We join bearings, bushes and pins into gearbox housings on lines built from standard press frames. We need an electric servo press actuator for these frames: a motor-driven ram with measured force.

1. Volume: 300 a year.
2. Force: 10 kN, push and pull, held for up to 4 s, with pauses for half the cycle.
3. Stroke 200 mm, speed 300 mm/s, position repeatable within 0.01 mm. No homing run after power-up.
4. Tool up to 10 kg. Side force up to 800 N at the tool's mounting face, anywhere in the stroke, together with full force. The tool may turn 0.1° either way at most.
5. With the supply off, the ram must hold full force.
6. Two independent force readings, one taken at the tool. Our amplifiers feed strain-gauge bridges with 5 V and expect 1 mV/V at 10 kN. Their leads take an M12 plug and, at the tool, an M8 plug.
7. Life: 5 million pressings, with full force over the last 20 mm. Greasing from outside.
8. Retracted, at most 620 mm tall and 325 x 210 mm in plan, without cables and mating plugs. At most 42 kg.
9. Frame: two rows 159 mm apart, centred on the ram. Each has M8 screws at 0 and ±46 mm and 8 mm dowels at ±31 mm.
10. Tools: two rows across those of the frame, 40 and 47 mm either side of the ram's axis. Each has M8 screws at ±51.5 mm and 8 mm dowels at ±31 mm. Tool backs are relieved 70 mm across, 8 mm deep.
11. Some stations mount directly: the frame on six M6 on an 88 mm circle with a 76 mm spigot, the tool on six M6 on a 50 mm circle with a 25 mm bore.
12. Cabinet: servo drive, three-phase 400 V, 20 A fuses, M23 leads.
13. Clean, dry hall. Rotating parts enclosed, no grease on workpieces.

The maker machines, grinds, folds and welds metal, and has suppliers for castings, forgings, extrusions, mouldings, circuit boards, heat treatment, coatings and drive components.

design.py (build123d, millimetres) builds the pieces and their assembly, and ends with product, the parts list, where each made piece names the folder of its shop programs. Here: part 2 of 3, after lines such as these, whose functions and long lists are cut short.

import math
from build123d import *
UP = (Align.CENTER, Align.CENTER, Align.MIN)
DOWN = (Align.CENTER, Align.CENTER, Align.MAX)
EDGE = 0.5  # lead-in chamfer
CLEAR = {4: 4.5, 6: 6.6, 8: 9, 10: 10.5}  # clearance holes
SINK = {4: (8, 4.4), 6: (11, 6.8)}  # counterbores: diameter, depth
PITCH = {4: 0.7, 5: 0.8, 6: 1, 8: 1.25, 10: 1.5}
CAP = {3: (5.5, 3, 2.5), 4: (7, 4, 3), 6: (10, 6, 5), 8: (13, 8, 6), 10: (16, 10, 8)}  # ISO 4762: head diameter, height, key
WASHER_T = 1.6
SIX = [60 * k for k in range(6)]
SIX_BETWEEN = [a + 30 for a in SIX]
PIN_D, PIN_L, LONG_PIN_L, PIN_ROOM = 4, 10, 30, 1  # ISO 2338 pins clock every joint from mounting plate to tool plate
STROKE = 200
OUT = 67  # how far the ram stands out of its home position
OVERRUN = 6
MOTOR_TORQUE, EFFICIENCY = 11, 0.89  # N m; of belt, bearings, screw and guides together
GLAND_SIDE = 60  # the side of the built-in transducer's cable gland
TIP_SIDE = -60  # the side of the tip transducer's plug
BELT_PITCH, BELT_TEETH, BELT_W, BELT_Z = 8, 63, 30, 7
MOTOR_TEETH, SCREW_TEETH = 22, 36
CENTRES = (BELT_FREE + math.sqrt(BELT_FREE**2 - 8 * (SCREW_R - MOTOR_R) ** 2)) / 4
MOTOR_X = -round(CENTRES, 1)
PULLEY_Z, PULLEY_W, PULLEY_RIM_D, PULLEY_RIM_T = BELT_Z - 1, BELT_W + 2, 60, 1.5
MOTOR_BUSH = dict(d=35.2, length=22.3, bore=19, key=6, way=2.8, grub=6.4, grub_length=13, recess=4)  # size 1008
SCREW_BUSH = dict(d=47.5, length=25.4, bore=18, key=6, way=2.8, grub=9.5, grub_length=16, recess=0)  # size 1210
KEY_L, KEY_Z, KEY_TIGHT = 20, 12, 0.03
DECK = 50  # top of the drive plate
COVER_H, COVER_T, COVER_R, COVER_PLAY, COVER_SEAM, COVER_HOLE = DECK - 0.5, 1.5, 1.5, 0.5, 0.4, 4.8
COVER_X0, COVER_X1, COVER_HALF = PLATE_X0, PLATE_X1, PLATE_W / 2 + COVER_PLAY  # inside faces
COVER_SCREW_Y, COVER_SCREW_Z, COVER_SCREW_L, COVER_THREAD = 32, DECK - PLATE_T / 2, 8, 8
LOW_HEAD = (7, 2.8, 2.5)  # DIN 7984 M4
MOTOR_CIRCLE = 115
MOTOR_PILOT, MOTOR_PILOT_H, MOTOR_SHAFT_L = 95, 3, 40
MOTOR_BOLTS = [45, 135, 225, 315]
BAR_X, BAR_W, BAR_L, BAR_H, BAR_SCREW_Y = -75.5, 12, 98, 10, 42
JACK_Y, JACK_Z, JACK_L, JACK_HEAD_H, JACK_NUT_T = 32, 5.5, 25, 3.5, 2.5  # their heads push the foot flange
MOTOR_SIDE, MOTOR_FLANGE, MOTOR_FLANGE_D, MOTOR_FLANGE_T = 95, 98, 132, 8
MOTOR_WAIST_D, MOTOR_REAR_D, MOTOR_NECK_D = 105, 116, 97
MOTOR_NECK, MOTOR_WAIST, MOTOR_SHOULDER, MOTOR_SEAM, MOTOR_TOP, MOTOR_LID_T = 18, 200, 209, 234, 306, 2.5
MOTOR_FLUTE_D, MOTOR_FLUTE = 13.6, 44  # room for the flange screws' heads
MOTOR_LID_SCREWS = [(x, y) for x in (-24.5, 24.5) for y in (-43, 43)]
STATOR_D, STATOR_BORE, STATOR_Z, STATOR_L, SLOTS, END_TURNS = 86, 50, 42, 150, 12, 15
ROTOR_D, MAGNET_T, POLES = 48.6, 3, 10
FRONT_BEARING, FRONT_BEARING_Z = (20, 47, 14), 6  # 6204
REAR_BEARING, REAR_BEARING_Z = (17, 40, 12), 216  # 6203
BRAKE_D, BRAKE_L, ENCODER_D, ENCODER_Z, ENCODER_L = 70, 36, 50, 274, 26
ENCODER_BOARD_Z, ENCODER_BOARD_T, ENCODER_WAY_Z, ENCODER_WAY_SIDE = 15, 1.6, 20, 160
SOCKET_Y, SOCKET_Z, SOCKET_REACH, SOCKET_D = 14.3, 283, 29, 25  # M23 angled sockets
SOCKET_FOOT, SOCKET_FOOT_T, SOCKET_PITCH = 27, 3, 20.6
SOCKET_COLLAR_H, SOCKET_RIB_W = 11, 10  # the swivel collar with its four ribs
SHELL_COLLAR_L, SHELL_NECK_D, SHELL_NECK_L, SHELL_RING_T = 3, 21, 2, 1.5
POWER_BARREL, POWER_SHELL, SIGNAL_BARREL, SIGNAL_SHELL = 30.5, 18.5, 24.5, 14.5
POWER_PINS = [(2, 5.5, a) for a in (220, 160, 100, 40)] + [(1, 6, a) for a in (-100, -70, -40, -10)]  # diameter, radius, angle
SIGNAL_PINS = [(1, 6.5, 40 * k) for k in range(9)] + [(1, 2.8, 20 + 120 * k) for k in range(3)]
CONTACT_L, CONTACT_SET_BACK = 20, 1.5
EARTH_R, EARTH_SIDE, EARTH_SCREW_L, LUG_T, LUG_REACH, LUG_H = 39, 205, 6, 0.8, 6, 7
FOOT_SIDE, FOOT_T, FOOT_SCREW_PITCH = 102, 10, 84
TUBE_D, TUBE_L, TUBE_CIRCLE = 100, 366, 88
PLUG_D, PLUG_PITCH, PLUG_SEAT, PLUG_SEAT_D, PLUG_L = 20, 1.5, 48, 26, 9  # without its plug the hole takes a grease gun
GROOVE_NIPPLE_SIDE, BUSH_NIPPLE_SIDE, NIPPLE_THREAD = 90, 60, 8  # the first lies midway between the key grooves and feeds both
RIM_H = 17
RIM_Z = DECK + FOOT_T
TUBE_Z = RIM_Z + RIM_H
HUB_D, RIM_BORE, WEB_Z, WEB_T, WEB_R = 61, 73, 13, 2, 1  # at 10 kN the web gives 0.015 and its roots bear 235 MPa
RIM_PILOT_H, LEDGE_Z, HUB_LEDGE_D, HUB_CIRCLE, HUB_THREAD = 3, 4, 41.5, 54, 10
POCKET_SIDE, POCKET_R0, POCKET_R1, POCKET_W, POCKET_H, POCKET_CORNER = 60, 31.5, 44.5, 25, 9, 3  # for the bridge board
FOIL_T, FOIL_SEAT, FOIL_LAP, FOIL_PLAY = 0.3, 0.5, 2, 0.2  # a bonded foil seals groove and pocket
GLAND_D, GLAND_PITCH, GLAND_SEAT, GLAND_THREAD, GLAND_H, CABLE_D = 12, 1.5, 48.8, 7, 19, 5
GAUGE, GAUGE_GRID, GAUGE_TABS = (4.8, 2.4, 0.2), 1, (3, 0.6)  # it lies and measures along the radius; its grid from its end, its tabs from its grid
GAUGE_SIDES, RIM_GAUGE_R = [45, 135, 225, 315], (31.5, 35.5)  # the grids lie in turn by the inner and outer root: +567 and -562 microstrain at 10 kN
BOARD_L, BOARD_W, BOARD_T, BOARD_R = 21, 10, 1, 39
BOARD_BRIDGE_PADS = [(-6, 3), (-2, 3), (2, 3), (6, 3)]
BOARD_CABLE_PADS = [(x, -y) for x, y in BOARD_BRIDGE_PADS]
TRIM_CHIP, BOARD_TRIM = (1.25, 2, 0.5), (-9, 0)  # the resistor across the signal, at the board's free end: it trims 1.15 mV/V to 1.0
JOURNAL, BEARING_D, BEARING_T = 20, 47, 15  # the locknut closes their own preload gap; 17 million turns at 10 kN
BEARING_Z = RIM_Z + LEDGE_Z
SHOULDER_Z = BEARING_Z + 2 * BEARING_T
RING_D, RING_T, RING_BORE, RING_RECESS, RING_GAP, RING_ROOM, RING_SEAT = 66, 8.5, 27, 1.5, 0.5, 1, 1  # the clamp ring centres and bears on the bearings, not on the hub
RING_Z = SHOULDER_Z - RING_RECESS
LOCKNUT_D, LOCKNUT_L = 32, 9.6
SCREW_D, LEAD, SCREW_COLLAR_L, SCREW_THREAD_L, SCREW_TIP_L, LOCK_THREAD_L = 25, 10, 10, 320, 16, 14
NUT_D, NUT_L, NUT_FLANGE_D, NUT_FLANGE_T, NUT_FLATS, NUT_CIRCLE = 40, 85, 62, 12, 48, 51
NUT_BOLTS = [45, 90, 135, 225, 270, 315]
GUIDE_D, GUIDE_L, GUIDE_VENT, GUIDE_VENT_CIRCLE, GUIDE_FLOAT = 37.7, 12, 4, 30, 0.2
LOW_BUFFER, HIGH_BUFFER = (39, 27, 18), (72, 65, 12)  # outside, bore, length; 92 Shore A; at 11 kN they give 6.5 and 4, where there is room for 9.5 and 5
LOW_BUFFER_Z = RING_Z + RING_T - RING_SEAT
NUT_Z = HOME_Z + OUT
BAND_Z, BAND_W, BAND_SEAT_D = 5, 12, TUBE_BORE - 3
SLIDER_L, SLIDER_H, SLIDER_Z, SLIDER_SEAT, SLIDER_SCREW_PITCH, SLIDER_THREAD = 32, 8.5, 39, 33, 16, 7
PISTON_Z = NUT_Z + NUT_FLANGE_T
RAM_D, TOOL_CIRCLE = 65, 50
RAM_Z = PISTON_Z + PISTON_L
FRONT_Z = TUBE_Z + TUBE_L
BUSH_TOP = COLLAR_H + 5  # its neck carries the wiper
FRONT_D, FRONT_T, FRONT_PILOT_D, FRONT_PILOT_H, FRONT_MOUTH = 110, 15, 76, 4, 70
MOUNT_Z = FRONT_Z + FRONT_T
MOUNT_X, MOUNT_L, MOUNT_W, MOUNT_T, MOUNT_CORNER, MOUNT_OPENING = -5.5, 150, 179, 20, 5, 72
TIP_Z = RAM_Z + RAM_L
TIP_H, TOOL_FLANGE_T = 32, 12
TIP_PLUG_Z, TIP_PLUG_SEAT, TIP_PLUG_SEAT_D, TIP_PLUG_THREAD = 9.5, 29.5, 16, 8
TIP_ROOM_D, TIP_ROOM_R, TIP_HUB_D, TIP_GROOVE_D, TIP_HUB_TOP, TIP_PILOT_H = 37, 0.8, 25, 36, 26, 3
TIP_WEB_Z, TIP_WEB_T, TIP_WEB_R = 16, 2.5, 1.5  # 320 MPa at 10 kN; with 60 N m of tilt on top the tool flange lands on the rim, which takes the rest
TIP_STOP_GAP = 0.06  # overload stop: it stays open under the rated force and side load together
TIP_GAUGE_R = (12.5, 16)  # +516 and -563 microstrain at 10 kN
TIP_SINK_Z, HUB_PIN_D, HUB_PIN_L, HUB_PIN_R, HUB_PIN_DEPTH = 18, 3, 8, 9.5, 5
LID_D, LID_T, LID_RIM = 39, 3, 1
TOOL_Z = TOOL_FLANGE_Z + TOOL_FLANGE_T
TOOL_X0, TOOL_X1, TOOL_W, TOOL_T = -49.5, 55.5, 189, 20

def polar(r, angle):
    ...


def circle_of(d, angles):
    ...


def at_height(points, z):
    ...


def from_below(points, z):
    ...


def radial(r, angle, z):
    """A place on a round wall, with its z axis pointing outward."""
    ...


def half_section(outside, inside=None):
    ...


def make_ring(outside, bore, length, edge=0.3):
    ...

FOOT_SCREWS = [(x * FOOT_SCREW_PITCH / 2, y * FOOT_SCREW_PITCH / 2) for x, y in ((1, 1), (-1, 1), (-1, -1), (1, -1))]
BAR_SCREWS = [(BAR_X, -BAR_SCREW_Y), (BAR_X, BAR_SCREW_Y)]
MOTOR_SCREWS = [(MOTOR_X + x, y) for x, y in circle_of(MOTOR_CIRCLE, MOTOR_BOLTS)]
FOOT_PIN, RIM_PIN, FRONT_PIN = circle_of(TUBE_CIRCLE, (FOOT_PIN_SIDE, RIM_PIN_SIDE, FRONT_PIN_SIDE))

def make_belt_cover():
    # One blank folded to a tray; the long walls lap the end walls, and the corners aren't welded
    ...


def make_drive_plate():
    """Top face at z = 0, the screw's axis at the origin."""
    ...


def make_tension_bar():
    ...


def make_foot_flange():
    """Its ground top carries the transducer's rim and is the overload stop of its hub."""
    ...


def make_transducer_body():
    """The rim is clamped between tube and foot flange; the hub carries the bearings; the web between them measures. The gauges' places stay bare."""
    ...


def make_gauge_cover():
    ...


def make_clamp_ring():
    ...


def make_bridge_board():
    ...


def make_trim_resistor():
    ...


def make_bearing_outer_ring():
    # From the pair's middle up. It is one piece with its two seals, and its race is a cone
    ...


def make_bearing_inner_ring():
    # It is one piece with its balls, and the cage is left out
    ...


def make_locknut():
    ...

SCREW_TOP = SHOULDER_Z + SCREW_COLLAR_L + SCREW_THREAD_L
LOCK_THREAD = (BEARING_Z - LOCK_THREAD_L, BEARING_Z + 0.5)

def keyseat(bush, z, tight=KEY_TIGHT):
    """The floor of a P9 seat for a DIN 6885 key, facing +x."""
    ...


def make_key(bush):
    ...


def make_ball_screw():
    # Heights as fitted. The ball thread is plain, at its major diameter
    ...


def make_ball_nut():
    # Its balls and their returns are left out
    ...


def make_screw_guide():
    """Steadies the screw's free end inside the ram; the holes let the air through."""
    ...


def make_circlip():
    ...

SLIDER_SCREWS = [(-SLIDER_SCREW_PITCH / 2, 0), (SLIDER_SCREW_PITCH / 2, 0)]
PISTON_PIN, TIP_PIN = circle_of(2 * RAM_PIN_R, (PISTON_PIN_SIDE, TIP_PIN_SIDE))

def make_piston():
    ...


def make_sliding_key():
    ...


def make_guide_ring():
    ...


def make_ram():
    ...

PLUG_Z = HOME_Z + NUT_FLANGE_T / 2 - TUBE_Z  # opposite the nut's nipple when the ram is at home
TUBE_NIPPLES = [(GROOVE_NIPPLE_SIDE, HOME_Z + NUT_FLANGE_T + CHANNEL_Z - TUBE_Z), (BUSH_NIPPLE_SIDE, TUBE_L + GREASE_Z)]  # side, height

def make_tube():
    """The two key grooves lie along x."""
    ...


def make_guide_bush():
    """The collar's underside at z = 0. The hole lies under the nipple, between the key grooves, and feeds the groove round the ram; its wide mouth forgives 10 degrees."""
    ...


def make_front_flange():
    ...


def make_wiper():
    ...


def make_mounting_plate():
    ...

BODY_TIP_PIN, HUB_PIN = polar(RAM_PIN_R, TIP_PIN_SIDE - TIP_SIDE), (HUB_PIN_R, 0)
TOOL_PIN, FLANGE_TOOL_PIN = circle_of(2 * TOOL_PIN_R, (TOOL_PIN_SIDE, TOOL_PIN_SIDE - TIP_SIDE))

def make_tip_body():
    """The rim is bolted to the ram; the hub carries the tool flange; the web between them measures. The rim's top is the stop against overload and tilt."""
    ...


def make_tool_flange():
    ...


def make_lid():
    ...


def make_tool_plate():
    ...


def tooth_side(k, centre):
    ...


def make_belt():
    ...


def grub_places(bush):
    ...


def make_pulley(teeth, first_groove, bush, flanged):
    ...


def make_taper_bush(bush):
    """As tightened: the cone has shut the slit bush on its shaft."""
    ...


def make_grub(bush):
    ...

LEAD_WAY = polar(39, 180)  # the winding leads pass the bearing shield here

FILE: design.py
def make_motor_housing():
    with BuildPart() as housing:
        revolve(half_section([(MOTOR_NECK_D, MOTOR_FLANGE_T), (MOTOR_NECK_D, MOTOR_NECK), (MOTOR_WAIST_D, MOTOR_NECK + 8), (MOTOR_WAIST_D, MOTOR_WAIST), (MOTOR_REAR_D, MOTOR_SHOULDER), (MOTOR_REAR_D, MOTOR_SEAM)]), Axis.Z)
        Box(MOTOR_SIDE, MOTOR_SIDE, MOTOR_SEAM, align=UP, mode=Mode.INTERSECT)
        chamfer(housing.edges().group_by(Axis.Z)[-1], 0.4)
        with Locations(*circle_of(MOTOR_CIRCLE, MOTOR_BOLTS)):
            Cylinder(MOTOR_FLUTE_D / 2, MOTOR_FLUTE, align=UP, mode=Mode.SUBTRACT)
        with BuildSketch():
            Rectangle(MOTOR_FLANGE, MOTOR_FLANGE)
            Circle(MOTOR_FLANGE_D / 2, mode=Mode.INTERSECT)
            with Locations(*circle_of(MOTOR_CIRCLE, MOTOR_BOLTS)):
                Circle(CLEAR[8] / 2, mode=Mode.SUBTRACT)
        extrude(amount=MOTOR_FLANGE_T)
        revolve(half_section([(MOTOR_PILOT, -MOTOR_PILOT_H, EDGE), (MOTOR_PILOT, 0)]), Axis.Z)
        _, seat, width = FRONT_BEARING
        revolve(half_section([(21, -MOTOR_PILOT_H), (21, FRONT_BEARING_Z - 1), (seat - 6, FRONT_BEARING_Z - 1), (seat - 6, FRONT_BEARING_Z), (seat, FRONT_BEARING_Z),
                              (seat, FRONT_BEARING_Z + width), (STATOR_D, FRONT_BEARING_Z + width), (STATOR_D, MOTOR_SEAM)]), Axis.Z, mode=Mode.SUBTRACT)
    return housing.part


def motor_outline(less):
    with BuildSketch() as outline:
        Rectangle(MOTOR_SIDE - less, MOTOR_SIDE - less)
        Circle((MOTOR_REAR_D - less) / 2, mode=Mode.INTERSECT)
    return outline.sketch


def make_motor_rear():
    height = MOTOR_TOP - MOTOR_SEAM
    with BuildPart() as rear:
        extrude(motor_outline(0), amount=height)
        chamfer(rear.edges().group_by(Axis.Z)[0] + rear.edges().group_by(Axis.Z)[-1], 0.4)
        Hole(STATOR_D / 2)
        with Locations(*at_height(MOTOR_LID_SCREWS, height)):
            Hole(4 / 2, 10)
        for y in (-SOCKET_Y, SOCKET_Y):
            with Locations(Location((-MOTOR_SIDE / 2, y, SOCKET_Z - MOTOR_SEAM), (0, -90, 0))):
                Hole(7, 12)
    return rear.part


def make_motor_lid():
    with BuildPart() as lid:
        extrude(motor_outline(0.8), amount=MOTOR_LID_T)
        fillet(lid.edges().group_by(Axis.Z)[-1], 0.8)
        with Locations(*MOTOR_LID_SCREWS):
            Hole(CLEAR[4] / 2)
    return lid.part


def make_motor_shield():
    _, seat, width = REAR_BEARING
    height = MOTOR_SEAM - REAR_BEARING_Z
    with BuildPart() as shield:
        revolve(half_section([(STATOR_D, 0), (STATOR_D, height)], [(seat, 0), (seat, width), (seat - 6, width), (seat - 6, height)]), Axis.Z)
        with Locations(LEAD_WAY):
            Cylinder(4.5, 3 * height, mode=Mode.SUBTRACT)
        with Locations((*polar(EARTH_R, EARTH_SIDE), height)):
            Hole(3 / 2, EARTH_SCREW_L + 2)
    return shield.part


def stator_slots(less):
    with BuildSketch() as slots:
        with PolarLocations(0, SLOTS):
            Polygon((27 + less, -3.6 + less), (38 - less, -6.4 + less), (38 - less, 6.4 - less), (27 + less, 3.6 - less), align=None)
    return slots.sketch


def make_stator():
    with BuildPart() as stator:
        Cylinder(STATOR_D / 2, STATOR_L, align=UP)
        Hole(STATOR_BORE / 2)
        extrude(stator_slots(0), amount=STATOR_L, mode=Mode.SUBTRACT)
        with PolarLocations(STATOR_BORE / 2, SLOTS):
            Box(6, 2, STATOR_L, align=UP, mode=Mode.SUBTRACT)
    return stator.part


def make_winding():
    with BuildPart() as winding:
        extrude(stator_slots(0.4), amount=STATOR_L)
        for z, way in ((0, -1), (STATOR_L, 1)):
            revolve(half_section([(STATOR_D - 7, z), (STATOR_D - 7, z + way * END_TURNS, 3)], [(STATOR_BORE + 3, z), (STATOR_BORE + 3, z + way * END_TURNS, 3)]), Axis.Z)
    return winding.part


def make_rotor():
    """Shaft, core and magnets."""
    end, front, rear, core = MOTOR_BUSH["bore"], FRONT_BEARING[0], REAR_BEARING[0], ROTOR_D - 2 * MAGNET_T
    collar, brake = FRONT_BEARING_Z + FRONT_BEARING[2], MOTOR_SEAM + BRAKE_L
    with BuildPart() as rotor:
        revolve(half_section([(end, -MOTOR_SHAFT_L, EDGE), (end, 0), (front, 0), (front, collar), (26, collar), (26, STATOR_Z), (ROTOR_D, STATOR_Z), (ROTOR_D, STATOR_Z + STATOR_L), (23, STATOR_Z + STATOR_L),
                              (23, REAR_BEARING_Z), (rear, REAR_BEARING_Z), (rear, brake), (8, brake), (8, ENCODER_Z + 14, EDGE)]), Axis.Z)
        with BuildSketch(Plane.XY.offset(STATOR_Z)):  # the gaps between the magnets
            with PolarLocations(core / 2 + MAGNET_T, POLES):
                Rectangle(2 * MAGNET_T, 2)
        extrude(amount=STATOR_L, mode=Mode.SUBTRACT)
        extrude(keyseat(MOTOR_BUSH, KEY_Z - DECK), amount=end, mode=Mode.SUBTRACT)
    return rotor.part


def make_ball_ring(bore, outside, width, inner):
    # One ring of a sealed ball bearing; the outer one includes balls and seals
    split = bore + 0.32 * (outside - bore)
    return make_ring(split, bore, width) if inner else make_ring(outside, split + 0.1, width)


def make_brake_body():
    """Friction plate, cage, armature and coil body round the disc."""
    with BuildPart() as brake:
        revolve(half_section([(BRAKE_D, 0), (BRAKE_D, BRAKE_L, 1)], [(30, 0), (30, 4), (BRAKE_D - 8, 4), (BRAKE_D - 8, 10), (30, 10), (30, BRAKE_L)]), Axis.Z)
    return brake.part


def make_brake_disc():
    with BuildPart() as disc:
        revolve(half_section([(28, 0), (28, 4.1), (BRAKE_D - 11, 4.1), (BRAKE_D - 11, 9.9), (28, 9.9), (28, 18)], [(REAR_BEARING[0], 0), (REAR_BEARING[0], 18)]), Axis.Z)
    return disc.part


def make_encoder():
    """Its case stands on the brake; the reading board lies inside, over the code disc."""
    foot = MOTOR_SEAM + BRAKE_L - ENCODER_Z
    with BuildPart() as case:
        revolve(half_section([(ENCODER_D, foot), (ENCODER_D, ENCODER_L, 1.5)], [(ENCODER_D - 6, foot), (ENCODER_D - 6, 0), (9, 0), (9, 6), (ENCODER_D - 4, 6), (ENCODER_D - 4, ENCODER_L - 2), (0, ENCODER_L - 2), (0, ENCODER_L)]), Axis.Z)
        with Locations(radial(ENCODER_D / 2, ENCODER_WAY_SIDE, ENCODER_WAY_Z)):  # for its leads
            Hole(2.5, 4)
    return case.part


def make_encoder_board():
    with BuildPart() as board:
        Cylinder(ENCODER_D / 2 - 2, ENCODER_BOARD_T, align=UP)
        with Locations(*at_height([(0, 0), (13, 0), (-5, -12)], ENCODER_BOARD_T)):
            Box(7, 7, 1.2, align=UP)
    return board.part


def make_code_disc():
    with BuildPart() as disc:
        revolve(half_section([(14, 0), (14, 5), (38, 5), (38, 6)], [(8, 0), (8, 6)]), Axis.Z)
    return disc.part


def make_socket_elbow(barrel):
    """An angled M23 socket: its foot on z = 0, the stem up z, the barrel along +x."""
    r, mitre = SOCKET_D / 2, Plane((0, 0, SOCKET_REACH), z_dir=(1, 0, 1))
    corners = [(x * SOCKET_PITCH / 2, y * SOCKET_PITCH / 2) for x in (-1, 1) for y in (-1, 1)]
    with BuildPart() as stem:
        revolve(half_section([(SOCKET_D, 0), (SOCKET_D, SOCKET_COLLAR_H, 0.5), (SOCKET_D - 2, SOCKET_COLLAR_H), (SOCKET_D - 2, SOCKET_COLLAR_H + 1.5, 0.4), (SOCKET_D - 3.5, SOCKET_COLLAR_H + 1.5),
                              (SOCKET_D - 3.5, SOCKET_COLLAR_H + 3), (SOCKET_D, SOCKET_COLLAR_H + 3, 0.8), (SOCKET_D, SOCKET_REACH + SOCKET_D)]), Axis.Z)
        split(bisect_by=mitre, keep=Keep.BOTTOM)
    with BuildPart() as elbow:
        with Locations(Location((barrel, 0, SOCKET_REACH), (0, 90, 0))):
            Cylinder(r, barrel + SOCKET_D, align=DOWN)
        split(bisect_by=mitre, keep=Keep.TOP)
        add(stem.part)
        with BuildSketch():
            RectangleRounded(SOCKET_FOOT, SOCKET_FOOT, 3)
        extrude(amount=SOCKET_FOOT_T)
        with BuildSketch():  # the collar's ribs
            with PolarLocations(0, 2, angular_range=180):
                Rectangle(SOCKET_FOOT, SOCKET_RIB_W)
            Circle(SOCKET_FOOT / 2 - 0.1, mode=Mode.INTERSECT)
        extrude(amount=SOCKET_COLLAR_H - 1)
        with Locations(*at_height(corners, SOCKET_FOOT_T)):  # the heads of its four screws
            Cylinder(2.5, 2.4, align=UP)
        with BuildSketch(Plane.XY.offset(SOCKET_FOOT_T + 2.4)):
            with Locations(*corners):
                RegularPolygon(1.25, 6, major_radius=False)
        extrude(amount=-1.5, mode=Mode.SUBTRACT)
        Cylinder(7, SOCKET_REACH + 5, align=UP, mode=Mode.SUBTRACT)
        with Locations(Location((barrel, 0, SOCKET_REACH), (0, 90, 0))):
            Cylinder(8, barrel, align=DOWN, mode=Mode.SUBTRACT)
    return elbow.part


def make_socket_shell(length, d, nose):
    """Collar, neck, the thread of diameter d, and a plain nose."""
    neck = SHELL_COLLAR_L + SHELL_NECK_L
    end = [(d, length - nose, 0.4), (21.6, length - nose), (21.6, length, 0.4)] if nose else [(d, length, 0.6)]
    with BuildPart() as shell:
        revolve(half_section([(SOCKET_D - 0.6, 0), (SOCKET_D - 0.6, SHELL_COLLAR_L, 0.4), (SHELL_NECK_D, SHELL_COLLAR_L), (SHELL_NECK_D, neck), (d, neck, 0.4), *end], [(19.4, 0), (19.4, length)]), Axis.Z)
        with Locations((0, 0, neck)), PolarLocations(d / 2 + 0.9, 3):  # flats of the quick lock
            Box(3, 12, length, align=UP, mode=Mode.SUBTRACT)
    return shell.part


def make_socket_ring():
    """The O-ring in the power socket's neck, on which the plug's nut seats."""
    with BuildPart() as ring:
        Torus((SHELL_NECK_D + SHELL_RING_T) / 2 - 0.02, SHELL_RING_T / 2)
    return ring.part


def make_socket_insert(length, contacts):
    with BuildPart() as insert:
        Cylinder(19.4 / 2, length - 9, align=UP)
        for d, r, angle in contacts:
            with Locations(polar(r, angle)):
                Hole(d / 2)
    return insert.part


def make_contact(d):
    """A crimp pin, its tip at z = 0."""
    with BuildPart() as pin:
        revolve(half_section([(d, -CONTACT_L), (d, 0, d / 4)]), Axis.Z)
    return pin.part


def make_earth_lug():
    with BuildPart() as lug:
        with BuildSketch():
            with Locations((0, LUG_REACH / 2)):
                SlotCenterToCenter(LUG_REACH, 5.5, rotation=90)
        extrude(amount=LUG_T)
        with Locations((0, LUG_REACH)):
            Cylinder(1.8, LUG_H, align=UP)
        Hole(3.2 / 2)
    return lug.part


# ======== Small bought parts
def make_cap_screw(d, length, head=None):
    head_d, head_h, key = head or CAP[d]
    with BuildPart() as screw:
        revolve(half_section([(d, -length, min(0.12 * d, 0.6)), (d, 0), (head_d, 0), (head_d, head_h, 0.1 * head_h)]), Axis.Z)
        with BuildSketch(Plane.XY.offset(head_h)):
            RegularPolygon(key / 2, 6, major_radius=False)
        extrude(amount=-0.55 * head_h, mode=Mode.SUBTRACT)
    return screw.part


def hexagon(flats, z=0):
    with BuildSketch(Plane.XY.offset(z)) as outline:
        RegularPolygon(flats / 2, 6, major_radius=False, rotation=30)
    return outline.sketch


def make_washer():
    with BuildPart() as washer:
        Cylinder(12 / 2, WASHER_T, align=UP)
        Hole(6.4 / 2)
    return washer.part


def make_jack_screw():
    with BuildPart() as screw:
        extrude(hexagon(8), amount=JACK_HEAD_H)
        revolve(half_section([(5, -JACK_L, 0.6), (5, 0)]), Axis.Z)
    return screw.part


def make_jack_nut():
    with BuildPart() as nut:
        extrude(hexagon(8), amount=JACK_NUT_T)
        Hole(5 / 2)
    return nut.part


def make_pin(d, length):
    with BuildPart() as pin:
        revolve(half_section([(d, 0, d / 10), (d, length, d / 10)]), Axis.Z)
    return pin.part


def make_nipple():
    """DIN 71412 A, M6."""
    with BuildPart() as nipple:
        revolve(half_section([(6, -5.5, 0.6), (6, 3), (4.9, 4.4), (4.9, 5.8), (6.5, 6.8), (6.5, 7.9), (3.2, 10.5)]), Axis.Z)
        extrude(hexagon(7), amount=3)
        with Locations((0, 0, 3)):
            Hole(1.25, 8.5)
    return nipple.part


def make_breather():
    with BuildPart() as plug:
        revolve(half_section([(PLUG_D, -PLUG_L, 1), (PLUG_D, 0), (PLUG_SEAT_D - 1, 0), (PLUG_SEAT_D - 1, 3, EDGE)]), Axis.Z)
        extrude(hexagon(10, 3), amount=-6, mode=Mode.SUBTRACT)
        Hole(2)
    return plug.part


def make_gland():
    with BuildPart() as gland:
        revolve(half_section([(GLAND_D, -6, 0.7), (GLAND_D, 0), (11.6, 0), (11.6, 12), (13.4, 12), (13.4, 15), (11.6, 17.8), (8.6, GLAND_H)]), Axis.Z)
        extrude(hexagon(14), amount=4.6)
        extrude(hexagon(14, 5.6), amount=6.6)
        Hole(CABLE_D / 2)
    return gland.part


def make_tip_plug():
    """M8 flange plug with four pins."""
    with BuildPart() as plug:
        revolve(half_section([(TIP_PLUG_THREAD, -7, EDGE), (TIP_PLUG_THREAD, 0), (13.5, 0), (13.5, 1.5, 0.4), (10, 1.5), (10, 5.5, 0.4), (8, 5.5), (8, 11.5, 0.4)]), Axis.Z)
        with Locations((0, 0, 11.5)):
            Hole(3, 6)
        with Locations((0, 0, 5.5)), PolarLocations(1.7, 4, 45):
            Cylinder(0.5, 5, align=UP)
    return plug.part


def make_cable_plug():
    """M12 plug, moulded on to the cable."""
    with BuildPart() as plug:
        revolve(half_section([(12, 0, EDGE), (12, 8), (15, 8, EDGE), (15, 17, EDGE), (13, 17), (14.6, 19), (14.6, 34), (8, 45)], [(8.7, 0), (8.7, 8), (0, 8), (0, 45)]), Axis.Z)
    return plug.part


def make_gauge():
    """The middle of its grid at the origin; it measures along x."""
    with BuildPart() as gauge:
        with Locations((GAUGE[0] / 2 - GAUGE_GRID, 0, 0)):
            Box(*GAUGE, align=DOWN)
    return gauge.part


if __name__ == "__main__":
    motor = Pos(MOTOR_X, 0, DECK)
    rim, tip = Pos(0, 0, RIM_Z) * Rot(0, 0, GLAND_SIDE), Pos(0, 0, TIP_Z) * Rot(0, 0, TIP_SIDE)
    tube, piston = Pos(0, 0, TUBE_Z), Pos(0, 0, PISTON_Z)
    over = Rot(180, 0, 0)
    screw_pulley, motor_pulley = Pos(0, 0, PULLEY_Z), Pos(MOTOR_X, 0, PULLEY_Z)
    bearings = [Pos(0, 0, BEARING_Z + BEARING_T) * turn for turn in (over, Rot(0, 0, 0))]
    sliders = [piston * radial(SLIDER_SEAT, side, SLIDER_Z) for side in (0, 180)]
    power = motor * Plane((-MOTOR_SIDE / 2, -SOCKET_Y, SOCKET_Z), (0, -1, 0), (-1, 0, 0)).location
    signal = motor * Plane((-MOTOR_SIDE / 2, SOCKET_Y, SOCKET_Z), (0, 0, -1), (-1, 0, 0)).location
    power_mouth, signal_mouth = (place * Location((barrel, 0, SOCKET_REACH), (0, 90, 0)) for place, barrel in ((power, POWER_BARREL), (signal, SIGNAL_BARREL)))
    power_tips, signal_tips = power_mouth * Pos(0, 0, POWER_SHELL - CONTACT_SET_BACK), signal_mouth * Pos(0, 0, SIGNAL_SHELL - CONTACT_SET_BACK)
    earth, encoder_way = motor * Rot(0, 0, EARTH_SIDE) * Pos(EARTH_R, 0, MOTOR_SEAM), motor * radial(ENCODER_D / 2, ENCODER_WAY_SIDE, ENCODER_Z + ENCODER_WAY_Z)
    rim_board = rim * Rot(0, 0, POCKET_SIDE) * Pos(BOARD_R, 0, POCKET_H) * Rot(0, 0, -90) * over
    lid = tip * Pos(0, 0, -TIP_PILOT_H - LID_RIM)
    tip_board = lid * Pos(0, 0, LID_T) * Rot(0, 0, 90)
    # The inner gauges have their tabs outward, the outer ones inward
    rim_gauges, tip_gauges = ([body * Rot(0, 0, a) * Pos(radii[k % 2], 0, z) * Rot(0, 0, 180 * k) for k, a in enumerate(GAUGE_SIDES)] for body, radii, z in ((rim, RIM_GAUGE_R, WEB_Z), (tip, TIP_GAUGE_R, TIP_WEB_Z)))
    gland, tip_plug = rim * radial(GLAND_SEAT, 0, RIM_H / 2), tip * radial(TIP_PLUG_SEAT, 0, TIP_PLUG_Z)
    cable_plug = Location((-130, 75, 7.5), (0, 90, 0))

    m4x10, m4x12, m4_low = make_cap_screw(4, 10), make_cap_screw(4, 12), make_cap_screw(4, COVER_SCREW_L, LOW_HEAD)
    m6 = {length: make_cap_screw(6, length) for length in (20, 25, 30, 35, 80)}
    m8x20, outer_ring, inner_ring, slider, nipple = make_cap_screw(8, 20), make_bearing_outer_ring(), make_bearing_inner_ring(), make_sliding_key(), make_nipple()
    pin, long_pin = make_pin(PIN_D, PIN_L), make_pin(PIN_D, LONG_PIN_L)
    trim_resistor = make_trim_resistor()
    board, gauge, washer, jack_screw, jack_nut = make_bridge_board(), make_gauge(), make_washer(), make_jack_screw(), make_jack_nut()
    screw_grub, motor_grub, power_pin, signal_pin = make_grub(SCREW_BUSH), make_grub(MOTOR_BUSH), make_contact(2), make_contact(1)

    assembly = Compound(children=[
        Pos(0, 0, DECK) * make_drive_plate(),  # Drive plate-1
        Pos(0, 0, 0) * make_belt_cover(),  # Belt cover-1
        *[Location((x, y, COVER_SCREW_Z), (0, turn, 0)) * m4_low for x, turn in ((COVER_X0 - COVER_T, -90), (COVER_X1 + COVER_T, 90)) for y in (-COVER_SCREW_Y, COVER_SCREW_Y)],  # Cover screw
        *[Pos(x, y, DECK + MOTOR_FLANGE_T) * m8x20 for x, y in MOTOR_SCREWS],  # Motor screw
        Pos(BAR_X, 0, DECK) * make_tension_bar(),  # Tension bar-1
        *[Pos(x, y, DECK + BAR_H - SINK[4][1]) * m4x12 for x, y in BAR_SCREWS],  # Bar screw
        *[Location((-FOOT_SIDE / 2 - JACK_HEAD_H, y, DECK + JACK_Z), (0, 90, 0)) * jack_screw for y in (-JACK_Y, JACK_Y)],  # Jack screw
        *[Location((BAR_X + BAR_W / 2, y, DECK + JACK_Z), (0, 90, 0)) * jack_nut for y in (-JACK_Y, JACK_Y)],  # Jack lock nut
        Pos(0, 0, DECK) * make_foot_flange(),  # Foot flange-1
        *[Pos(x, y, RIM_Z) * washer for x, y in FOOT_SCREWS],  # Foot washer
        *[Pos(x, y, RIM_Z + WASHER_T) * m6[20] for x, y in FOOT_SCREWS],  # Foot screw
        *[place * m6[35] for place in from_below(circle_of(TUBE_CIRCLE, SIX_BETWEEN), DECK + SINK[6][1])],  # Rim screw
        *[Pos(*place, z - PIN_L / 2) * pin for place, z in ((FOOT_PIN, RIM_Z), (PISTON_PIN, RAM_Z), (TIP_PIN, TIP_Z), (TOOL_PIN, TOOL_Z))],  # Clocking pin
        *[Pos(*place, z - LONG_PIN_L / 2) * long_pin for place, z in ((RIM_PIN, RIM_Z + RIM_H / 2), (FRONT_PIN, FRONT_Z + FRONT_T / 2))],  # Long clocking pin
        rim * make_transducer_body(),  # Force transducer body-1
        *[place * gauge for place in rim_gauges + tip_gauges],  # Strain gauge
        *[place * board for place in (rim_board, tip_board)],  # Bridge board
        *[place * Pos(*BOARD_TRIM, BOARD_T) * trim_resistor for place in (rim_board, tip_board)],  # Trim resistor
        rim * Pos(0, 0, FOIL_SEAT - FOIL_T) * make_gauge_cover(),  # Gauge cover-1
        gland * make_gland(),  # Cable gland-1
        cable_plug * make_cable_plug(),  # Transducer cable plug-1
        *[place * outer_ring for place in bearings],  # Thrust bearing outer ring
        *[place * inner_ring for place in bearings],  # Thrust bearing inner ring
        Pos(0, 0, RING_Z) * make_clamp_ring(),  # Bearing clamp ring-1
        *[Pos(x, y, RING_Z + RING_T - SINK[4][1]) * m4x12 for x, y in circle_of(HUB_CIRCLE, SIX)],  # Clamp ring screw
        Pos(0, 0, LOW_BUFFER_Z) * make_ring(*LOW_BUFFER),  # Home buffer-1
        Pos(0, 0, 0) * make_ball_screw(),  # Ball screw-1
        Pos(0, 0, BEARING_Z - LOCKNUT_L) * make_locknut(),  # Locknut-1
        Pos(0, 0, SCREW_TOP) * make_screw_guide(),  # Screw guide-1
        Pos(0, 0, SCREW_TOP + GUIDE_L + GUIDE_FLOAT) * make_circlip(),  # Circlip-1
        Pos(0, 0, KEY_Z) * make_key(SCREW_BUSH),  # Pulley key-1
        screw_pulley * make_pulley(SCREW_TEETH, tooth_side(BELT_TEETH // 2 - 5, 0), SCREW_BUSH, False),  # Screw pulley-1
        screw_pulley * make_taper_bush(SCREW_BUSH),  # Screw taper bush-1
        *[screw_pulley * Pos(place) * screw_grub for place in grub_places(SCREW_BUSH)],  # Screw bush grub
        motor_pulley * make_pulley(MOTOR_TEETH, tooth_side(BELT_TEETH - 5, -CENTRES), MOTOR_BUSH, True),  # Motor pulley-1
        motor_pulley * make_taper_bush(MOTOR_BUSH),  # Motor taper bush-1
        *[motor_pulley * Pos(place) * motor_grub for place in grub_places(MOTOR_BUSH)],  # Motor bush grub
        Pos(0, 0, BELT_Z) * make_belt(),  # Toothed belt-1
        motor * make_motor_housing(),  # Motor housing-1
        motor * Pos(0, 0, MOTOR_SEAM) * make_motor_rear(),  # Motor rear housing-1
        motor * Pos(0, 0, MOTOR_TOP) * make_motor_lid(),  # Motor end cover-1
        *[motor * Pos(x, y, MOTOR_TOP + MOTOR_LID_T) * m4_low for x, y in MOTOR_LID_SCREWS],  # Motor cover screw
        motor * Pos(0, 0, REAR_BEARING_Z) * make_motor_shield(),  # Motor bearing shield-1
        motor * Pos(0, 0, STATOR_Z) * make_stator(),  # Motor stator-1
        motor * Pos(0, 0, STATOR_Z) * make_winding(),  # Motor winding-1
        motor * make_rotor(),  # Motor rotor-1
        Pos(MOTOR_X, 0, KEY_Z) * make_key(MOTOR_BUSH),  # Motor shaft key-1
        motor * Pos(0, 0, FRONT_BEARING_Z) * make_ball_ring(*FRONT_BEARING, False),  # Motor front bearing outer ring-1
        motor * Pos(0, 0, FRONT_BEARING_Z) * make_ball_ring(*FRONT_BEARING, True),  # Motor front bearing inner ring-1
        motor * Pos(0, 0, REAR_BEARING_Z) * make_ball_ring(*REAR_BEARING, False),  # Motor rear bearing outer ring-1
        motor * Pos(0, 0, REAR_BEARING_Z) * make_ball_ring(*REAR_BEARING, True),  # Motor rear bearing inner ring-1
        motor * Pos(0, 0, MOTOR_SEAM) * make_brake_body(),  # Holding brake-1
        motor * Pos(0, 0, MOTOR_SEAM) * make_brake_disc(),  # Brake disc-1
        motor * Pos(0, 0, ENCODER_Z) * make_encoder(),  # Encoder case-1
        motor * Pos(0, 0, ENCODER_Z + ENCODER_BOARD_Z) * make_encoder_board(),  # Encoder board-1
        motor * Pos(0, 0, ENCODER_Z + 7) * make_code_disc(),  # Encoder disc-1
        power * make_socket_elbow(POWER_BARREL),  # Power socket-1
        power_mouth * make_socket_shell(POWER_SHELL, 23, 4),  # Power socket shell-1
        power_mouth * Pos(0, 0, SHELL_COLLAR_L + SHELL_NECK_L / 2) * make_socket_ring(),  # Power socket O-ring-1
        power_mouth * make_socket_insert(POWER_SHELL, POWER_PINS),  # Power socket insert-1
        *[power_tips * Pos(*polar(r, a)) * power_pin for _, r, a in POWER_PINS[:4]],  # Power contact
        earth * make_earth_lug(),  # Earth lug-1
        earth * Pos(0, 0, LUG_T) * make_cap_screw(3, EARTH_SCREW_L),  # Earth screw-1
        signal * make_socket_elbow(SIGNAL_BARREL),  # Feedback socket-1
        signal_mouth * make_socket_shell(SIGNAL_SHELL, 24, 0),  # Feedback socket shell-1
        signal_mouth * make_socket_insert(SIGNAL_SHELL, SIGNAL_PINS),  # Feedback socket insert-1

        *[tips * Pos(*polar(r, a)) * signal_pin for tips, pins in ((power_tips, POWER_PINS[4:]), (signal_tips, SIGNAL_PINS)) for _, r, a in pins],  # Signal contact
        tube * make_tube(),  # Tube-1
        *[tube * radial(TUBE_D / 2, side, z) * nipple for side, z in TUBE_NIPPLES],  # Grease nipple
        tube * radial(PLUG_SEAT, 0, PLUG_Z) * make_breather(),  # Breather plug-1
        Pos(0, 0, FRONT_Z) * Rot(0, 0, BUSH_NIPPLE_SIDE) * make_guide_bush(),  # Guide bush-1
        Pos(0, 0, FRONT_Z + BUSH_TOP) * make_wiper(),  # Wiper seal-1
        Pos(0, 0, FRONT_Z) * make_front_flange(),  # Front flange-1
        *[Pos(x, y, MOUNT_Z - SINK[6][1]) * m6[20] for x, y in circle_of(TUBE_CIRCLE, SIX_BETWEEN)],  # Flange screw
        Pos(0, 0, MOUNT_Z) * make_mounting_plate(),  # Mounting plate-1
        *[Pos(x, y, MOUNT_Z + MOUNT_T - SINK[6][1]) * m6[25] for x, y in circle_of(TUBE_CIRCLE, SIX)],  # Mounting screw
        Pos(0, 0, NUT_Z) * make_ball_nut(),  # Ball nut-1
        radial(NUT_FLATS / 2, 0, NUT_Z + NUT_FLANGE_T / 2) * nipple,  # Grease nipple-3
        *[place * m6[80] for place in from_below(circle_of(NUT_CIRCLE, NUT_BOLTS), NUT_Z)],  # Nut screw
        piston * make_piston(),  # Piston-1
        piston * Pos(0, 0, BAND_Z + 0.05) * make_guide_ring(),  # Guide ring-1
        *[place * slider for place in sliders],  # Sliding key
        *[place * Pos(x, y, SLIDER_H - SINK[4][1]) * m4x10 for place in sliders for x, y in SLIDER_SCREWS],  # Key screw
        Pos(0, 0, RAM_Z) * make_ring(*HIGH_BUFFER),  # End buffer-1
        Pos(0, 0, RAM_Z) * make_ram(),  # Ram-1
        tip * make_tip_body(),  # Tip transducer body-1
        *[tip * Pos(x, y, TIP_SINK_Z) * m6[30] for x, y in circle_of(TOOL_CIRCLE, SIX_BETWEEN)],  # Tip screw
        lid * make_lid(),  # Transducer lid-1
        tip_plug * make_tip_plug(),  # Tip transducer plug-1
        tip * Pos(*HUB_PIN, TIP_HUB_TOP - HUB_PIN_L / 2) * make_pin(HUB_PIN_D, HUB_PIN_L),  # Dowel pin-1
        tip * Pos(0, 0, TIP_H + TIP_STOP_GAP) * make_tool_flange(),  # Tool flange-1
        tip * Pos(0, 0, TIP_WEB_Z) * over * make_cap_screw(10, 20),  # Hub screw with thread lock-1
        Pos(0, 0, TOOL_Z) * make_tool_plate(),  # Tool plate-1
        *[Pos(x, y, TOOL_Z + TOOL_T) * m6[30] for x, y in circle_of(TOOL_CIRCLE, SIX)],  # Tool screw
    ])

    # ---- What is made and what is bought
    def made(folder, material, finish, *threads):
        return {"folder": folder, "material": material, "finish": finish, **({"threads": list(threads)} if threads else {})}

    def bought(name, material, finish, grams, *threads):
        return {"bought": name, "material": material, "finish": finish, "grams": grams, **({"threads": list(threads)} if threads else {})}

    def thread(male, d, pitch, z0, z1):
        return {"male": male, "d": d, "pitch": pitch, "from": [0, 0, z0], "to": [0, 0, z1]}

    def cap(size, finish="black steel"):
        return {"bought": "ISO4762 " + size, "finish": finish}

    MOTOR = "AC servo motor 400 V, 11 N m at 3000 rpm, 7.5 A, with 24 V holding brake 12 N m, multi-turn absolute encoder and M23 power and feedback sockets"
    BALL_SCREW = "ball screw and nut 25 x 10, thread 320 long, 29 kN"
    BEARING = "ball screw support bearing 20 x 47 x 15, 60 degree angular contact, sealed, one of a matched back-to-back pair, 25.9 kN"
    BIG_PULLEY = "timing pulley HTD 8M, 36 teeth, 30 mm belt, with taper bush 1210, bore 18"
    SMALL_PULLEY = "timing pulley HTD 8M, 22 teeth, 30 mm belt, with taper bush 1008, bore 19"
    C45, ALLOY, ALU, BRONZE = "steel C45", "alloy steel 42CrMo4", "aluminium 6061-T6", "phosphor bronze"
    WHITE, BLACK = "#dfe5ee paint", "black paint"
    motor_fixed = {
        "Motor housing": bought(MOTOR, "aluminium", BLACK, 1850),
        "Motor rear housing": bought(MOTOR, "aluminium", BLACK, 540),
        "Motor end cover": bought(MOTOR, "aluminium", BLACK, 55),
        "Motor cover screw": bought(MOTOR, "steel", "black steel", 1.5),
        "Motor bearing shield": bought(MOTOR, "aluminium", "aluminium", 220),
        "Motor stator": bought(MOTOR, "electrical steel", "grey steel", 2850),
        "Motor winding": bought(MOTOR, "copper", "copper", 1000),
        "Motor front bearing outer ring": bought(MOTOR, "bearing steel", "ground steel", 72),
        "Motor rear bearing outer ring": bought(MOTOR, "bearing steel", "ground steel", 44),
        "Holding brake": bought(MOTOR, "steel", "zinc steel", 530),
        "Encoder case": bought(MOTOR, "aluminium", "aluminium", 70),
        "Encoder board": bought(MOTOR, "FR4", "green plastic", 7),
        "Power socket": bought(MOTOR, "zinc", BLACK, 85),
        "Power socket shell": bought(MOTOR, "brass", "nickel", 16),
        "Power socket O-ring": bought(MOTOR, "rubber FKM", "#8fbf7a rubber", 0.2),
        "Power socket insert": bought(MOTOR, "pa66", "white plastic", 4),
        "Power contact": bought(MOTOR, "brass", "gold", 0.5),
        "Earth lug": bought(MOTOR, "copper", "tin", 0.8),
        "Earth screw": bought(MOTOR, "steel", "zinc steel", 0.7),
        "Feedback socket": bought(MOTOR, "zinc", BLACK, 75),
        "Feedback socket shell": bought(MOTOR, "brass", "nickel", 13),
        "Feedback socket insert": bought(MOTOR, "pa66", "white plastic", 2),
        "Signal contact": bought(MOTOR, "brass", "gold", 0.13),
    }
    motor_turning = {
        "Motor rotor": bought(MOTOR, "steel", "bright steel", 2450),
        "Motor shaft key": bought(MOTOR, "steel", "bright steel", 5),
        "Motor front bearing inner ring": bought(MOTOR, "bearing steel", "ground steel", 34),
        "Motor rear bearing inner ring": bought(MOTOR, "bearing steel", "ground steel", 21),
        "Brake disc": bought(MOTOR, "steel", "dark grey steel", 70),
        "Encoder disc": bought(MOTOR, "steel", "bright steel", 10),
    }
    pieces = {
        "Drive plate": made("drive_plate", C45, "blackened steel"),
        "Belt cover": made("belt_cover", "steel DC01", WHITE),
        "Tension bar": made("tension_bar", C45, "blackened steel"),
        "Foot flange": made("foot_flange", C45, "blackened steel"),
        "Force transducer body": made("transducer_body", ALLOY, "blackened steel"),
        "Bridge board": made("bridge_board", "FR4", "green plastic"),
        "Gauge cover": made("gauge_cover", "stainless steel 304", "stainless steel"),
        "Bearing clamp ring": made("clamp_ring", C45, "blackened steel"),
        "Home buffer": made("home_buffer", "TPU", "#b5651d plastic"),
        "End buffer": made("end_buffer", "TPU", "#b5651d plastic"),
        "Screw guide": made("screw_guide", "acetal (POM)", "white plastic"),
        "Tube": made("tube", "structural steel S355", WHITE),
        "Guide bush": made("guide_bush", BRONZE, "bronze"),
        "Front flange": made("front_flange", C45, "blackened steel"),
        "Mounting plate": made("mounting_plate", ALU, "aluminium"),
        "Piston": made("piston", C45, "bright steel"),
        "Sliding key": made("sliding_key", BRONZE, "bronze"),
        "Ram": made("ram", ALLOY, "chrome"),
        "Tip transducer body": made("tip_body", ALLOY, "nickel"),
        "Tool flange": made("tool_flange", ALLOY, "nickel"),
        "Transducer lid": made("lid", ALU, "aluminium"),
        "Tool plate": made("tool_plate", ALU, "aluminium"),
        **motor_fixed, **motor_turning,
        "Ball screw": bought(BALL_SCREW, "bearing steel", "bright steel", 1440, thread(True, SCREW_D, LEAD, SHOULDER_Z + SCREW_COLLAR_L, SCREW_TOP), thread(True, JOURNAL, 1, *LOCK_THREAD)),
        "Ball nut": bought(BALL_SCREW, "bearing steel", "grey steel", 570, thread(False, SCREW_D, LEAD, 1, NUT_L - 1),
                           {"male": False, "d": 6, "pitch": 1, "from": [NUT_FLATS / 2, 0, NUT_FLANGE_T / 2], "to": [NUT_FLATS / 2 - 8, 0, NUT_FLANGE_T / 2]}),
        "Thrust bearing outer ring": bought(BEARING, "bearing steel 100Cr6", "ground steel", 66),
        "Thrust bearing inner ring": bought(BEARING, "bearing steel 100Cr6", "ground steel", 62),
        "Locknut": bought("slotted self-locking shaft nut GUK M20x1", "steel", "zinc steel", 30, thread(False, JOURNAL, 1, 0, LOCKNUT_L)),
        "Wiper seal": bought("rod wiper 65 x 73 x 5/6.5, polyurethane", "rubber", "black rubber", 5),
        "Guide ring": {**bought("split guide ring 76.5 x 73.5 x 12, cut from bronze-filled PTFE tape", "PTFE", "brown plastic", 12), "flexible": True},
        "Circlip": {**bought("shaft circlip DIN 471 20 x 1.2, groove 19 x 1.3", "spring steel", "blackened spring steel", 1.3), "flexible": True},
        "Pulley key": bought("round-ended shaft key 6 x 6 x 20", C45, "bright steel", 5.3),
        "Screw pulley": bought(BIG_PULLEY, "steel", "blackened steel", 1040),
        "Screw taper bush": bought(BIG_PULLEY, "cast iron", "grey steel", 250),
        "Screw bush grub": bought(BIG_PULLEY, "steel", "black steel", 8),
        "Motor pulley": bought(SMALL_PULLEY, "steel", "blackened steel", 285),
        "Motor taper bush": bought(SMALL_PULLEY, "cast iron", "grey steel", 90),
        "Motor bush grub": bought(SMALL_PULLEY, "steel", "black steel", 3),
        "Toothed belt": {**bought("timing belt HTD 8M, 8 mm pitch, 30 wide, endless, 504 long, 63 teeth", "rubber", "black rubber", 72), "flexible": True},
        "Strain gauge": bought("encapsulated linear foil strain gauge 350 ohm, grid 1 mm, 4.8 x 2.4, k 2.1, temperature compensated for steel", "polyimide", "brown plastic", 0.003),
        "Trim resistor": bought("chip resistor 0805, about 2.3 kohm, 1 %, chosen for each transducer", "ceramic", "black plastic", 0.005),
        "Cable gland": bought("screened cable gland M12 x 1.5 for a 5 mm cable", "brass", "nickel", 15, thread(True, GLAND_D, GLAND_PITCH, 0, -6)),
        "Transducer cable plug": bought("moulded cable plug M12 A, 5 pins, straight, 60 V, 4 A", "pa66", "black plastic", 16),
        "Tip transducer plug": bought("flange plug M8 A, 4 pins, 30 V, 3 A", "brass", "nickel", 6, thread(True, TIP_PLUG_THREAD, 1, 0, -7)),
        "Grease nipple": bought("grease nipple M6, DIN 71412 A, straight", "zinc steel", "zinc steel", 3.1, thread(True, 6, 1, 0, -5.5)),
        "Breather plug": bought("breather screw plug M20x1.5 with sintered filter, hexagon socket 10", "steel", "zinc steel", 28, thread(True, PLUG_D, PLUG_PITCH, 0, -PLUG_L)),
        "Cover screw": bought("low head socket cap screw DIN 7984 M4x8", "steel", "black steel", 1.5, thread(True, 4, PITCH[4], 0, -COVER_SCREW_L)),
        "Motor screw": cap("M8x20"), "Bar screw": cap("M4x12"), "Foot screw": cap("M6x20"), "Rim screw": cap("M6x35"), "Clamp ring screw": cap("M4x12"),
        "Flange screw": cap("M6x20"), "Mounting screw": cap("M6x25", "zinc steel"), "Nut screw": cap("M6x80"), "Key screw": cap("M4x10"),
        "Tip screw": cap("M6x30", "zinc steel"), "Hub screw with thread lock": cap("M10x20"), "Tool screw": cap("M6x30", "zinc steel"),
        "Jack screw": {"bought": "ISO4017 M5x25"}, "Jack lock nut": {"bought": "ISO4035 M5"}, "Foot washer": {"bought": "ISO7089 M6"},
        "Dowel pin": {"bought": "ISO2338 3x8"}, "Clocking pin": {"bought": "ISO2338 4x10"}, "Long clocking pin": {"bought": "ISO2338 4x30"},
    }

    def copies(name, last, first=1):
        return [f"{name}-{k}" for k in range(first, last + 1)]

    def ones(*names):
        return [name + "-1" for name in names]

    # ---- Cables
    def point(place, x=0, y=0, z=0):
        return tuple((place * Pos(x, y, z)).position)

    def cable(d, finish, body, points):
        ways = [(Vector(points[min(k + 1, len(points) - 1)]) - Vector(points[max(k - 1, 0)])).normalized() for k in range(len(points))]
        return {"d": d, "finish": finish, "through": [[body, [round(v, 2) for v in p], [round(v, 3) for v in way]] for p, way in zip(points, ways)]}

    def in_groove(side0, side1, z, r):
        steps = max(1, round(abs(side1 - side0) / 25))
        return [point(rim, *polar(r, side0 + (side1 - side0) * k / steps), z) for k in range(steps + 1)]

    COIL_FRONT = [(MOTOR_X + x, y) for x, y in circle_of(112, (150, 190, 225, 260))] + [(x, -56) for x in (-105, -65, -25)] + circle_of(108, (-75, -40))
    COIL_BACK = circle_of(108, (5, 50, 90)) + [(MOTOR_X / 2, 56), (MOTOR_X + polar(56, 105)[0], polar(56, 105)[1])]
    COIL_HEIGHTS = [(71, 74, 71, 63, 51, 49, 54, 66, 80), (81, 84, 87, 86, 80, 74, 70, 75, 86), (88, 90, 93, 92, 87, 82, 83, 85, 92), (95, 96, 99, 98, 93, 88, 90, 94, 99), (108, 110, 111, 106, 99, 94, 97, 104, 110)]
    lead = [point(gland, z=z) for z in (-12, 0, GLAND_H)] + [(36, 78, 68), (24, 95, 68), (0, 99, 68), (-34, 86, 68), (MOTOR_X / 2, 72, 69), (*COIL_BACK[-1], 71)]
    for heights, following in zip(COIL_HEIGHTS, COIL_HEIGHTS[1:] + [None]):
        lead += [(x, y, z) for (x, y), z in zip(COIL_FRONT, heights)]
        lead += [(x, y, heights[-1] + 1) for x, y in COIL_BACK[:3]] + [(x, y, following[0]) for x, y in COIL_BACK[3:] if following]
    lead += [(-20, 59, 104), (-33, 62, 84), (-35, 64, 58), (-38, 68, 32), (-49, 73, 14), point(cable_plug, z=62), point(cable_plug, z=45)]

    pad = BOARD_T + 0.3
    cores = ["red plastic", "green plastic", "black plastic", "white plastic"]  # supply +, signal +, supply -, signal -
    wires = []
    for k, (side, place) in enumerate(zip(GAUGE_SIDES, rim_gauges)):
        side, z = side - 360 * (side > POCKET_SIDE + 180), 7.5 - 0.5 * k
        mouth = POCKET_SIDE + math.copysign(18, side - POCKET_SIDE)
        for end in (0, 1):  # each gauge lies between two corners of the bridge
            x, y = BOARD_BRIDGE_PADS[(k + end) % 4]
            tab = (GAUGE_TABS[0], (2 * end - 1) * GAUGE_TABS[1])
            along = in_groove(side, mouth, z, 32 + end)[1:] if abs(side - POCKET_SIDE) > 18 else [point(rim, *polar(32, side + 2 * end), POCKET_H + 1)]
            wires.append(cable(0.3, "white plastic", "frame", [point(place, *tab, -0.3), *along, point(rim_board, x + math.copysign(2, POCKET_SIDE - side), y + 4, 1.9), point(rim_board, x, y, pad)]))
            wires.append(cable(0.3, "white plastic", "ram", [point(tip_gauges[k], *tab, -0.3), point(tip_gauges[k], *tab, -8), point(tip, *polar(10, side + 6 * end), 3), point(tip_board, x, y, pad)]))
    for k, (colour, (x, y)) in enumerate(zip(cores, BOARD_CABLE_PADS)):
        z = 3 + 0.8 * k
        wires.append(cable(0.7, colour, "frame", [point(rim_board, x, y, pad), point(rim_board, x + 1, y + 6, POCKET_H - z), *in_groove(POCKET_SIDE - 22, 20, z, 32), point(rim, *polar(32, 9), (z + RIM_H) / 3), point(gland, 0, 1, -15.5), point(gland, z=-12)]))
        wires.append(cable(0.7, colour, "ram", [point(tip_board, x, y, pad), point(tip_board, x, y - 3, 4), point(tip_plug, *polar(1.7, 45 + 90 * k), -13), point(tip_plug, *polar(1.7, 45 + 90 * k), -7)]))

    def from_contact(place, tips, contact):
        """From the crimp end of a contact through its socket's elbow into the motor."""
        x, y = polar(*contact[1:])
        u, v = 0.7 * x, 0.7 * y
        return [point(tips, x, y, -CONTACT_L), point(place, 9, v, SOCKET_REACH - u - 0.8), point(place, u + 0.8, v, SOCKET_REACH - 9), point(place, u, v, -5)]

    def to_winding(x, y, side):
        x, y = LEAD_WAY[0] + x, LEAD_WAY[1] + y
        return [point(motor, -35, side * SOCKET_Y + y, SOCKET_Z - 10), point(motor, x + 0.5, y + 4 * side, SOCKET_Z - 30), point(motor, x, y, MOTOR_SEAM), point(motor, x, y, REAR_BEARING_Z),
                point(motor, -35, 2 * y, STATOR_Z + STATOR_L + END_TURNS)]

    for k, colour in enumerate(("black plastic", "brown plastic", "grey plastic")):  # U, V, W
        wires.append(cable(2.2, colour, "frame", from_contact(power, power_tips, POWER_PINS[k + 1]) + to_winding(0.5, 2.4 * (k - 1), -1)))
    wires.append(cable(2.2, "green and yellow plastic", "frame", from_contact(power, power_tips, POWER_PINS[0])
                       + [point(motor, -33, -18, SOCKET_Z - 4), point(earth, 0, LUG_REACH, 26), point(earth, 0, LUG_REACH, LUG_H)]))
    for k, colour in enumerate(("red plastic", "blue plastic")):  # brake + and -
        wires.append(cable(1.3, colour, "frame", from_contact(power, power_tips, POWER_PINS[k + 5]) + [point(motor, -28, -18, SOCKET_Z - 6 + 2 * k), point(motor, *polar(31, 218 + 6 * k), MOTOR_SEAM + BRAKE_L)]))
    for k, contact in enumerate(SIGNAL_PINS[:8]):  # the encoder's supply, data, sine and cosine
        x, y = polar(1.6, contact[2])
        wires.append(cable(0.8, ("red plastic", "blue plastic", "grey plastic", "white plastic")[k % 4], "frame", from_contact(signal, signal_tips, contact)
                           + [point(encoder_way, x, y, 5), point(encoder_way, x, y, -3), point(encoder_way, ENCODER_WAY_Z - ENCODER_BOARD_Z - ENCODER_BOARD_T, 1.2 * k - 4.2, -7)]))
    for k, contact in enumerate(SIGNAL_PINS[9:11]):  # the winding's thermistor
        wires.append(cable(0.8, "white plastic", "frame", from_contact(signal, signal_tips, contact) + to_winding(-2, 1 + k, 1)))

    # ---- Order of assembly
    def put(names, way=None, travel=0, **words):
        step = {"put": [names] if isinstance(names, str) else names, **words}
        return {**step, "from": list(way), "travel": travel} if way else step

    def group(name, *steps):
        return {"group": name, "steps": list(steps)}

    ABOVE, BELOW = (0, 0, 1), (0, 0, -1)

    def side(angle):
        return (*polar(1, angle), 0)

    several = {"Motor cover screw": 4, "Power contact": 4, "Signal contact": 16}
    motor_parts = [copy for name in {**motor_fixed, **motor_turning} for copy in copies(name, several.get(name, 1))]
    screw_pulley_parts = ones("Screw pulley", "Screw taper bush") + copies("Screw bush grub", 2)
    motor_pulley_parts = ones("Motor pulley", "Motor taper bush") + copies("Motor bush grub", 2)
    # The screws inside the tube and those of the cover go in with medium thread lock
    order = [
        put("Force transducer body-1"),
        put(copies("Strain gauge", 4) + ["Bridge board-1"], BELOW, 25),
        put("Trim resistor-1", BELOW, 25),  # chosen and soldered on under load
        put("Cable gland-1", side(GLAND_SIDE), 15),
        put("Gauge cover-1", BELOW, 5),
        put(ones("Clocking pin", "Long clocking pin"), BELOW, 30),
        put(ones("Thrust bearing outer ring", "Thrust bearing inner ring"), ABOVE, 35),  # its seals keep each bearing in one piece
        put(["Thrust bearing outer ring-2", "Thrust bearing inner ring-2"], ABOVE, 20),
        put("Bearing clamp ring-1", ABOVE, 15),
        put(copies("Clamp ring screw", 6), ABOVE, 20),
        put("Home buffer-1", ABOVE, 10),
        group("spindle",
              put(ones("Ball screw", "Ball nut")),
              put("Grease nipple-3", side(0), 15),
              put("Screw guide-1", ABOVE, 25),
              put("Circlip-1", ABOVE, 10),
              group("piston",
                    put("Piston-1"),
                    put("Guide ring-1", BELOW, 20),  # sprung open at its scarf
                    put("Sliding key-1", side(0), 15), put("Sliding key-2", side(180), 15),
                    put(copies("Key screw", 2), side(0), 15), put(copies("Key screw", 4, 3), side(180), 15),
                    put("Clocking pin-2", ABOVE, 10),
                    put("End buffer-1", ABOVE, 10)),
              put("@piston", ABOVE, 250),
              put("Ram-1", ABOVE, 195),
              put(copies("Nut screw", 6), BELOW, 95)),
        put("@spindle", ABOVE, 115),
        put("Locknut-1", BELOW, 65),
        group("housing",
              put("Tube-1"),
              put("Guide bush-1", ABOVE, 50),  # with its grease hole toward the nipple's
              put("Grease nipple-1", side(GROOVE_NIPPLE_SIDE), 15),
              put("Grease nipple-2", side(BUSH_NIPPLE_SIDE), 15),
              put("Long clocking pin-2", ABOVE, 15)),
        put("@housing", ABOVE, 490),
        put("Foot flange-1", BELOW, 60),
        put(copies("Rim screw", 6), BELOW, 45),
        put("Breather plug-1", side(0), 20),
        put("Drive plate-1", BELOW, 50),
        put(copies("Foot washer", 4), ABOVE, 510),
        put(copies("Foot screw", 4), ABOVE, 530),
        group("tensioner", put("Tension bar-1"), put(copies("Jack lock nut", 2), side(0), 10), put(copies("Jack screw", 2), side(0), 30)),
        put("@tensioner", ABOVE, 520),
        put(copies("Bar screw", 2), ABOVE, 520),
        put(motor_parts, ABOVE, 50),
        *[put(copy, path=[[0, 0, 27], [*polar(14, a), 0], [0, math.copysign(60, polar(1, a)[1]), 0]]) for copy, a in zip(copies("Motor screw", 4), MOTOR_BOLTS)],
        put("Pulley key-1", side(0), 10),
        put(screw_pulley_parts, BELOW, 40),
        group("belt", put(motor_pulley_parts), put("Toothed belt-1", path=[[-CENTRES / 2, 0, 0], [0, 0, -45]])),  # the wide end of the loop passes over the flanges
        put("@belt", BELOW, 40),  # both slide on together with the plate slackened; then the jack screws tension the belt and the foot screws clamp the setting
        put("Belt cover-1", BELOW, 55),
        put(copies("Cover screw", 2), side(180), 12), put(copies("Cover screw", 4, 3), side(0), 12),
        put("Wiper seal-1", ABOVE, 115),
        put("Front flange-1", ABOVE, 120),
        put(copies("Flange screw", 6), ABOVE, 30),
        put("Mounting plate-1", ABOVE, 105),
        put(copies("Mounting screw", 6), ABOVE, 30),
        group("tip",
              put("Tip transducer body-1"),
              put(copies("Strain gauge", 8, 5), BELOW, 25),
              put("Tip transducer plug-1", side(TIP_SIDE), 15),
              put("Dowel pin-1", ABOVE, 15),
              put("Tool flange-1", ABOVE, 15),
              put("Hub screw with thread lock-1", BELOW, 50),
              group("lid", put("Transducer lid-1"), put("Bridge board-2", ABOVE, 5), put("Trim resistor-2", ABOVE, 5)),
              put("@lid", BELOW, 10)),
        put("Clocking pin-3", ABOVE, 10),
        put("@tip", ABOVE, 20),
        put(copies("Tip screw", 6), ABOVE, 60),
        put("Clocking pin-4", ABOVE, 10),
        put("Tool plate-1", ABOVE, 10),
        put(copies("Tool screw", 6), ABOVE, 35),
        put("Transducer cable plug-1", side(90), 20),
    ]

    travel = [-OUT - OVERRUN, STROKE - OUT + OVERRUN]
    thrust = round(1000 * MOTOR_TORQUE * SCREW_TEETH / MOTOR_TEETH * math.tau * EFFICIENCY / LEAD, -2)
    product = {
        "name": "Electric servo press, 10 kN, 200 mm stroke",
        "yearly": 300,
        "pieces": pieces,
        "bodies": {
            "frame": ["Drive plate-1"],
            "ram": ones("Ram", "Ball nut", "Piston", "Guide ring", "End buffer", "Tip transducer body", "Transducer lid", "Tip transducer plug", "Dowel pin", "Tool flange", "Hub screw with thread lock", "Tool plate")
            + ["Grease nipple-3", "Bridge board-2", "Trim resistor-2"] + copies("Clocking pin", 4, 2) + copies("Nut screw", 6) + copies("Sliding key", 2) + copies("Key screw", 4) + copies("Tip screw", 6) + copies("Tool screw", 6) + copies("Strain gauge", 8, 5),
            # The screw guide isn't keyed: it is free to turn on its journal
            "screw": ones("Ball screw", "Locknut", "Screw guide", "Circlip", "Pulley key") + copies("Thrust bearing inner ring", 2) + screw_pulley_parts,
            "rotor": ones(*motor_turning) + motor_pulley_parts,
        },
        "joins": [
            ["Guide bush-1", "Tube-1", "press"], ["Pulley key-1", "Ball screw-1", "press"],
            ["Screw taper bush-1", "Ball screw-1", "clamp"], ["Motor taper bush-1", "Motor rotor-1", "clamp"],  # each slit bush slides on by hand; its grub screws draw it into the cone, which shuts it on the keyed shaft
            ["Home buffer-1", "Bearing clamp ring-1", "glue"], ["End buffer-1", "Piston-1", "glue"], ["Transducer lid-1", "Tip transducer body-1", "glue"],
            ["Bridge board-1", "Force transducer body-1", "glue"], ["Bridge board-2", "Transducer lid-1", "glue"], ["Gauge cover-1", "Force transducer body-1", "glue"],
            ["Trim resistor-1", "Bridge board-1", "glue"], ["Trim resistor-2", "Bridge board-2", "glue"],  # soldered
            *[[copy, "Force transducer body-1", "glue"] for copy in copies("Strain gauge", 4)], *[[copy, "Tip transducer body-1", "glue"] for copy in copies("Strain gauge", 8, 5)],
        ],
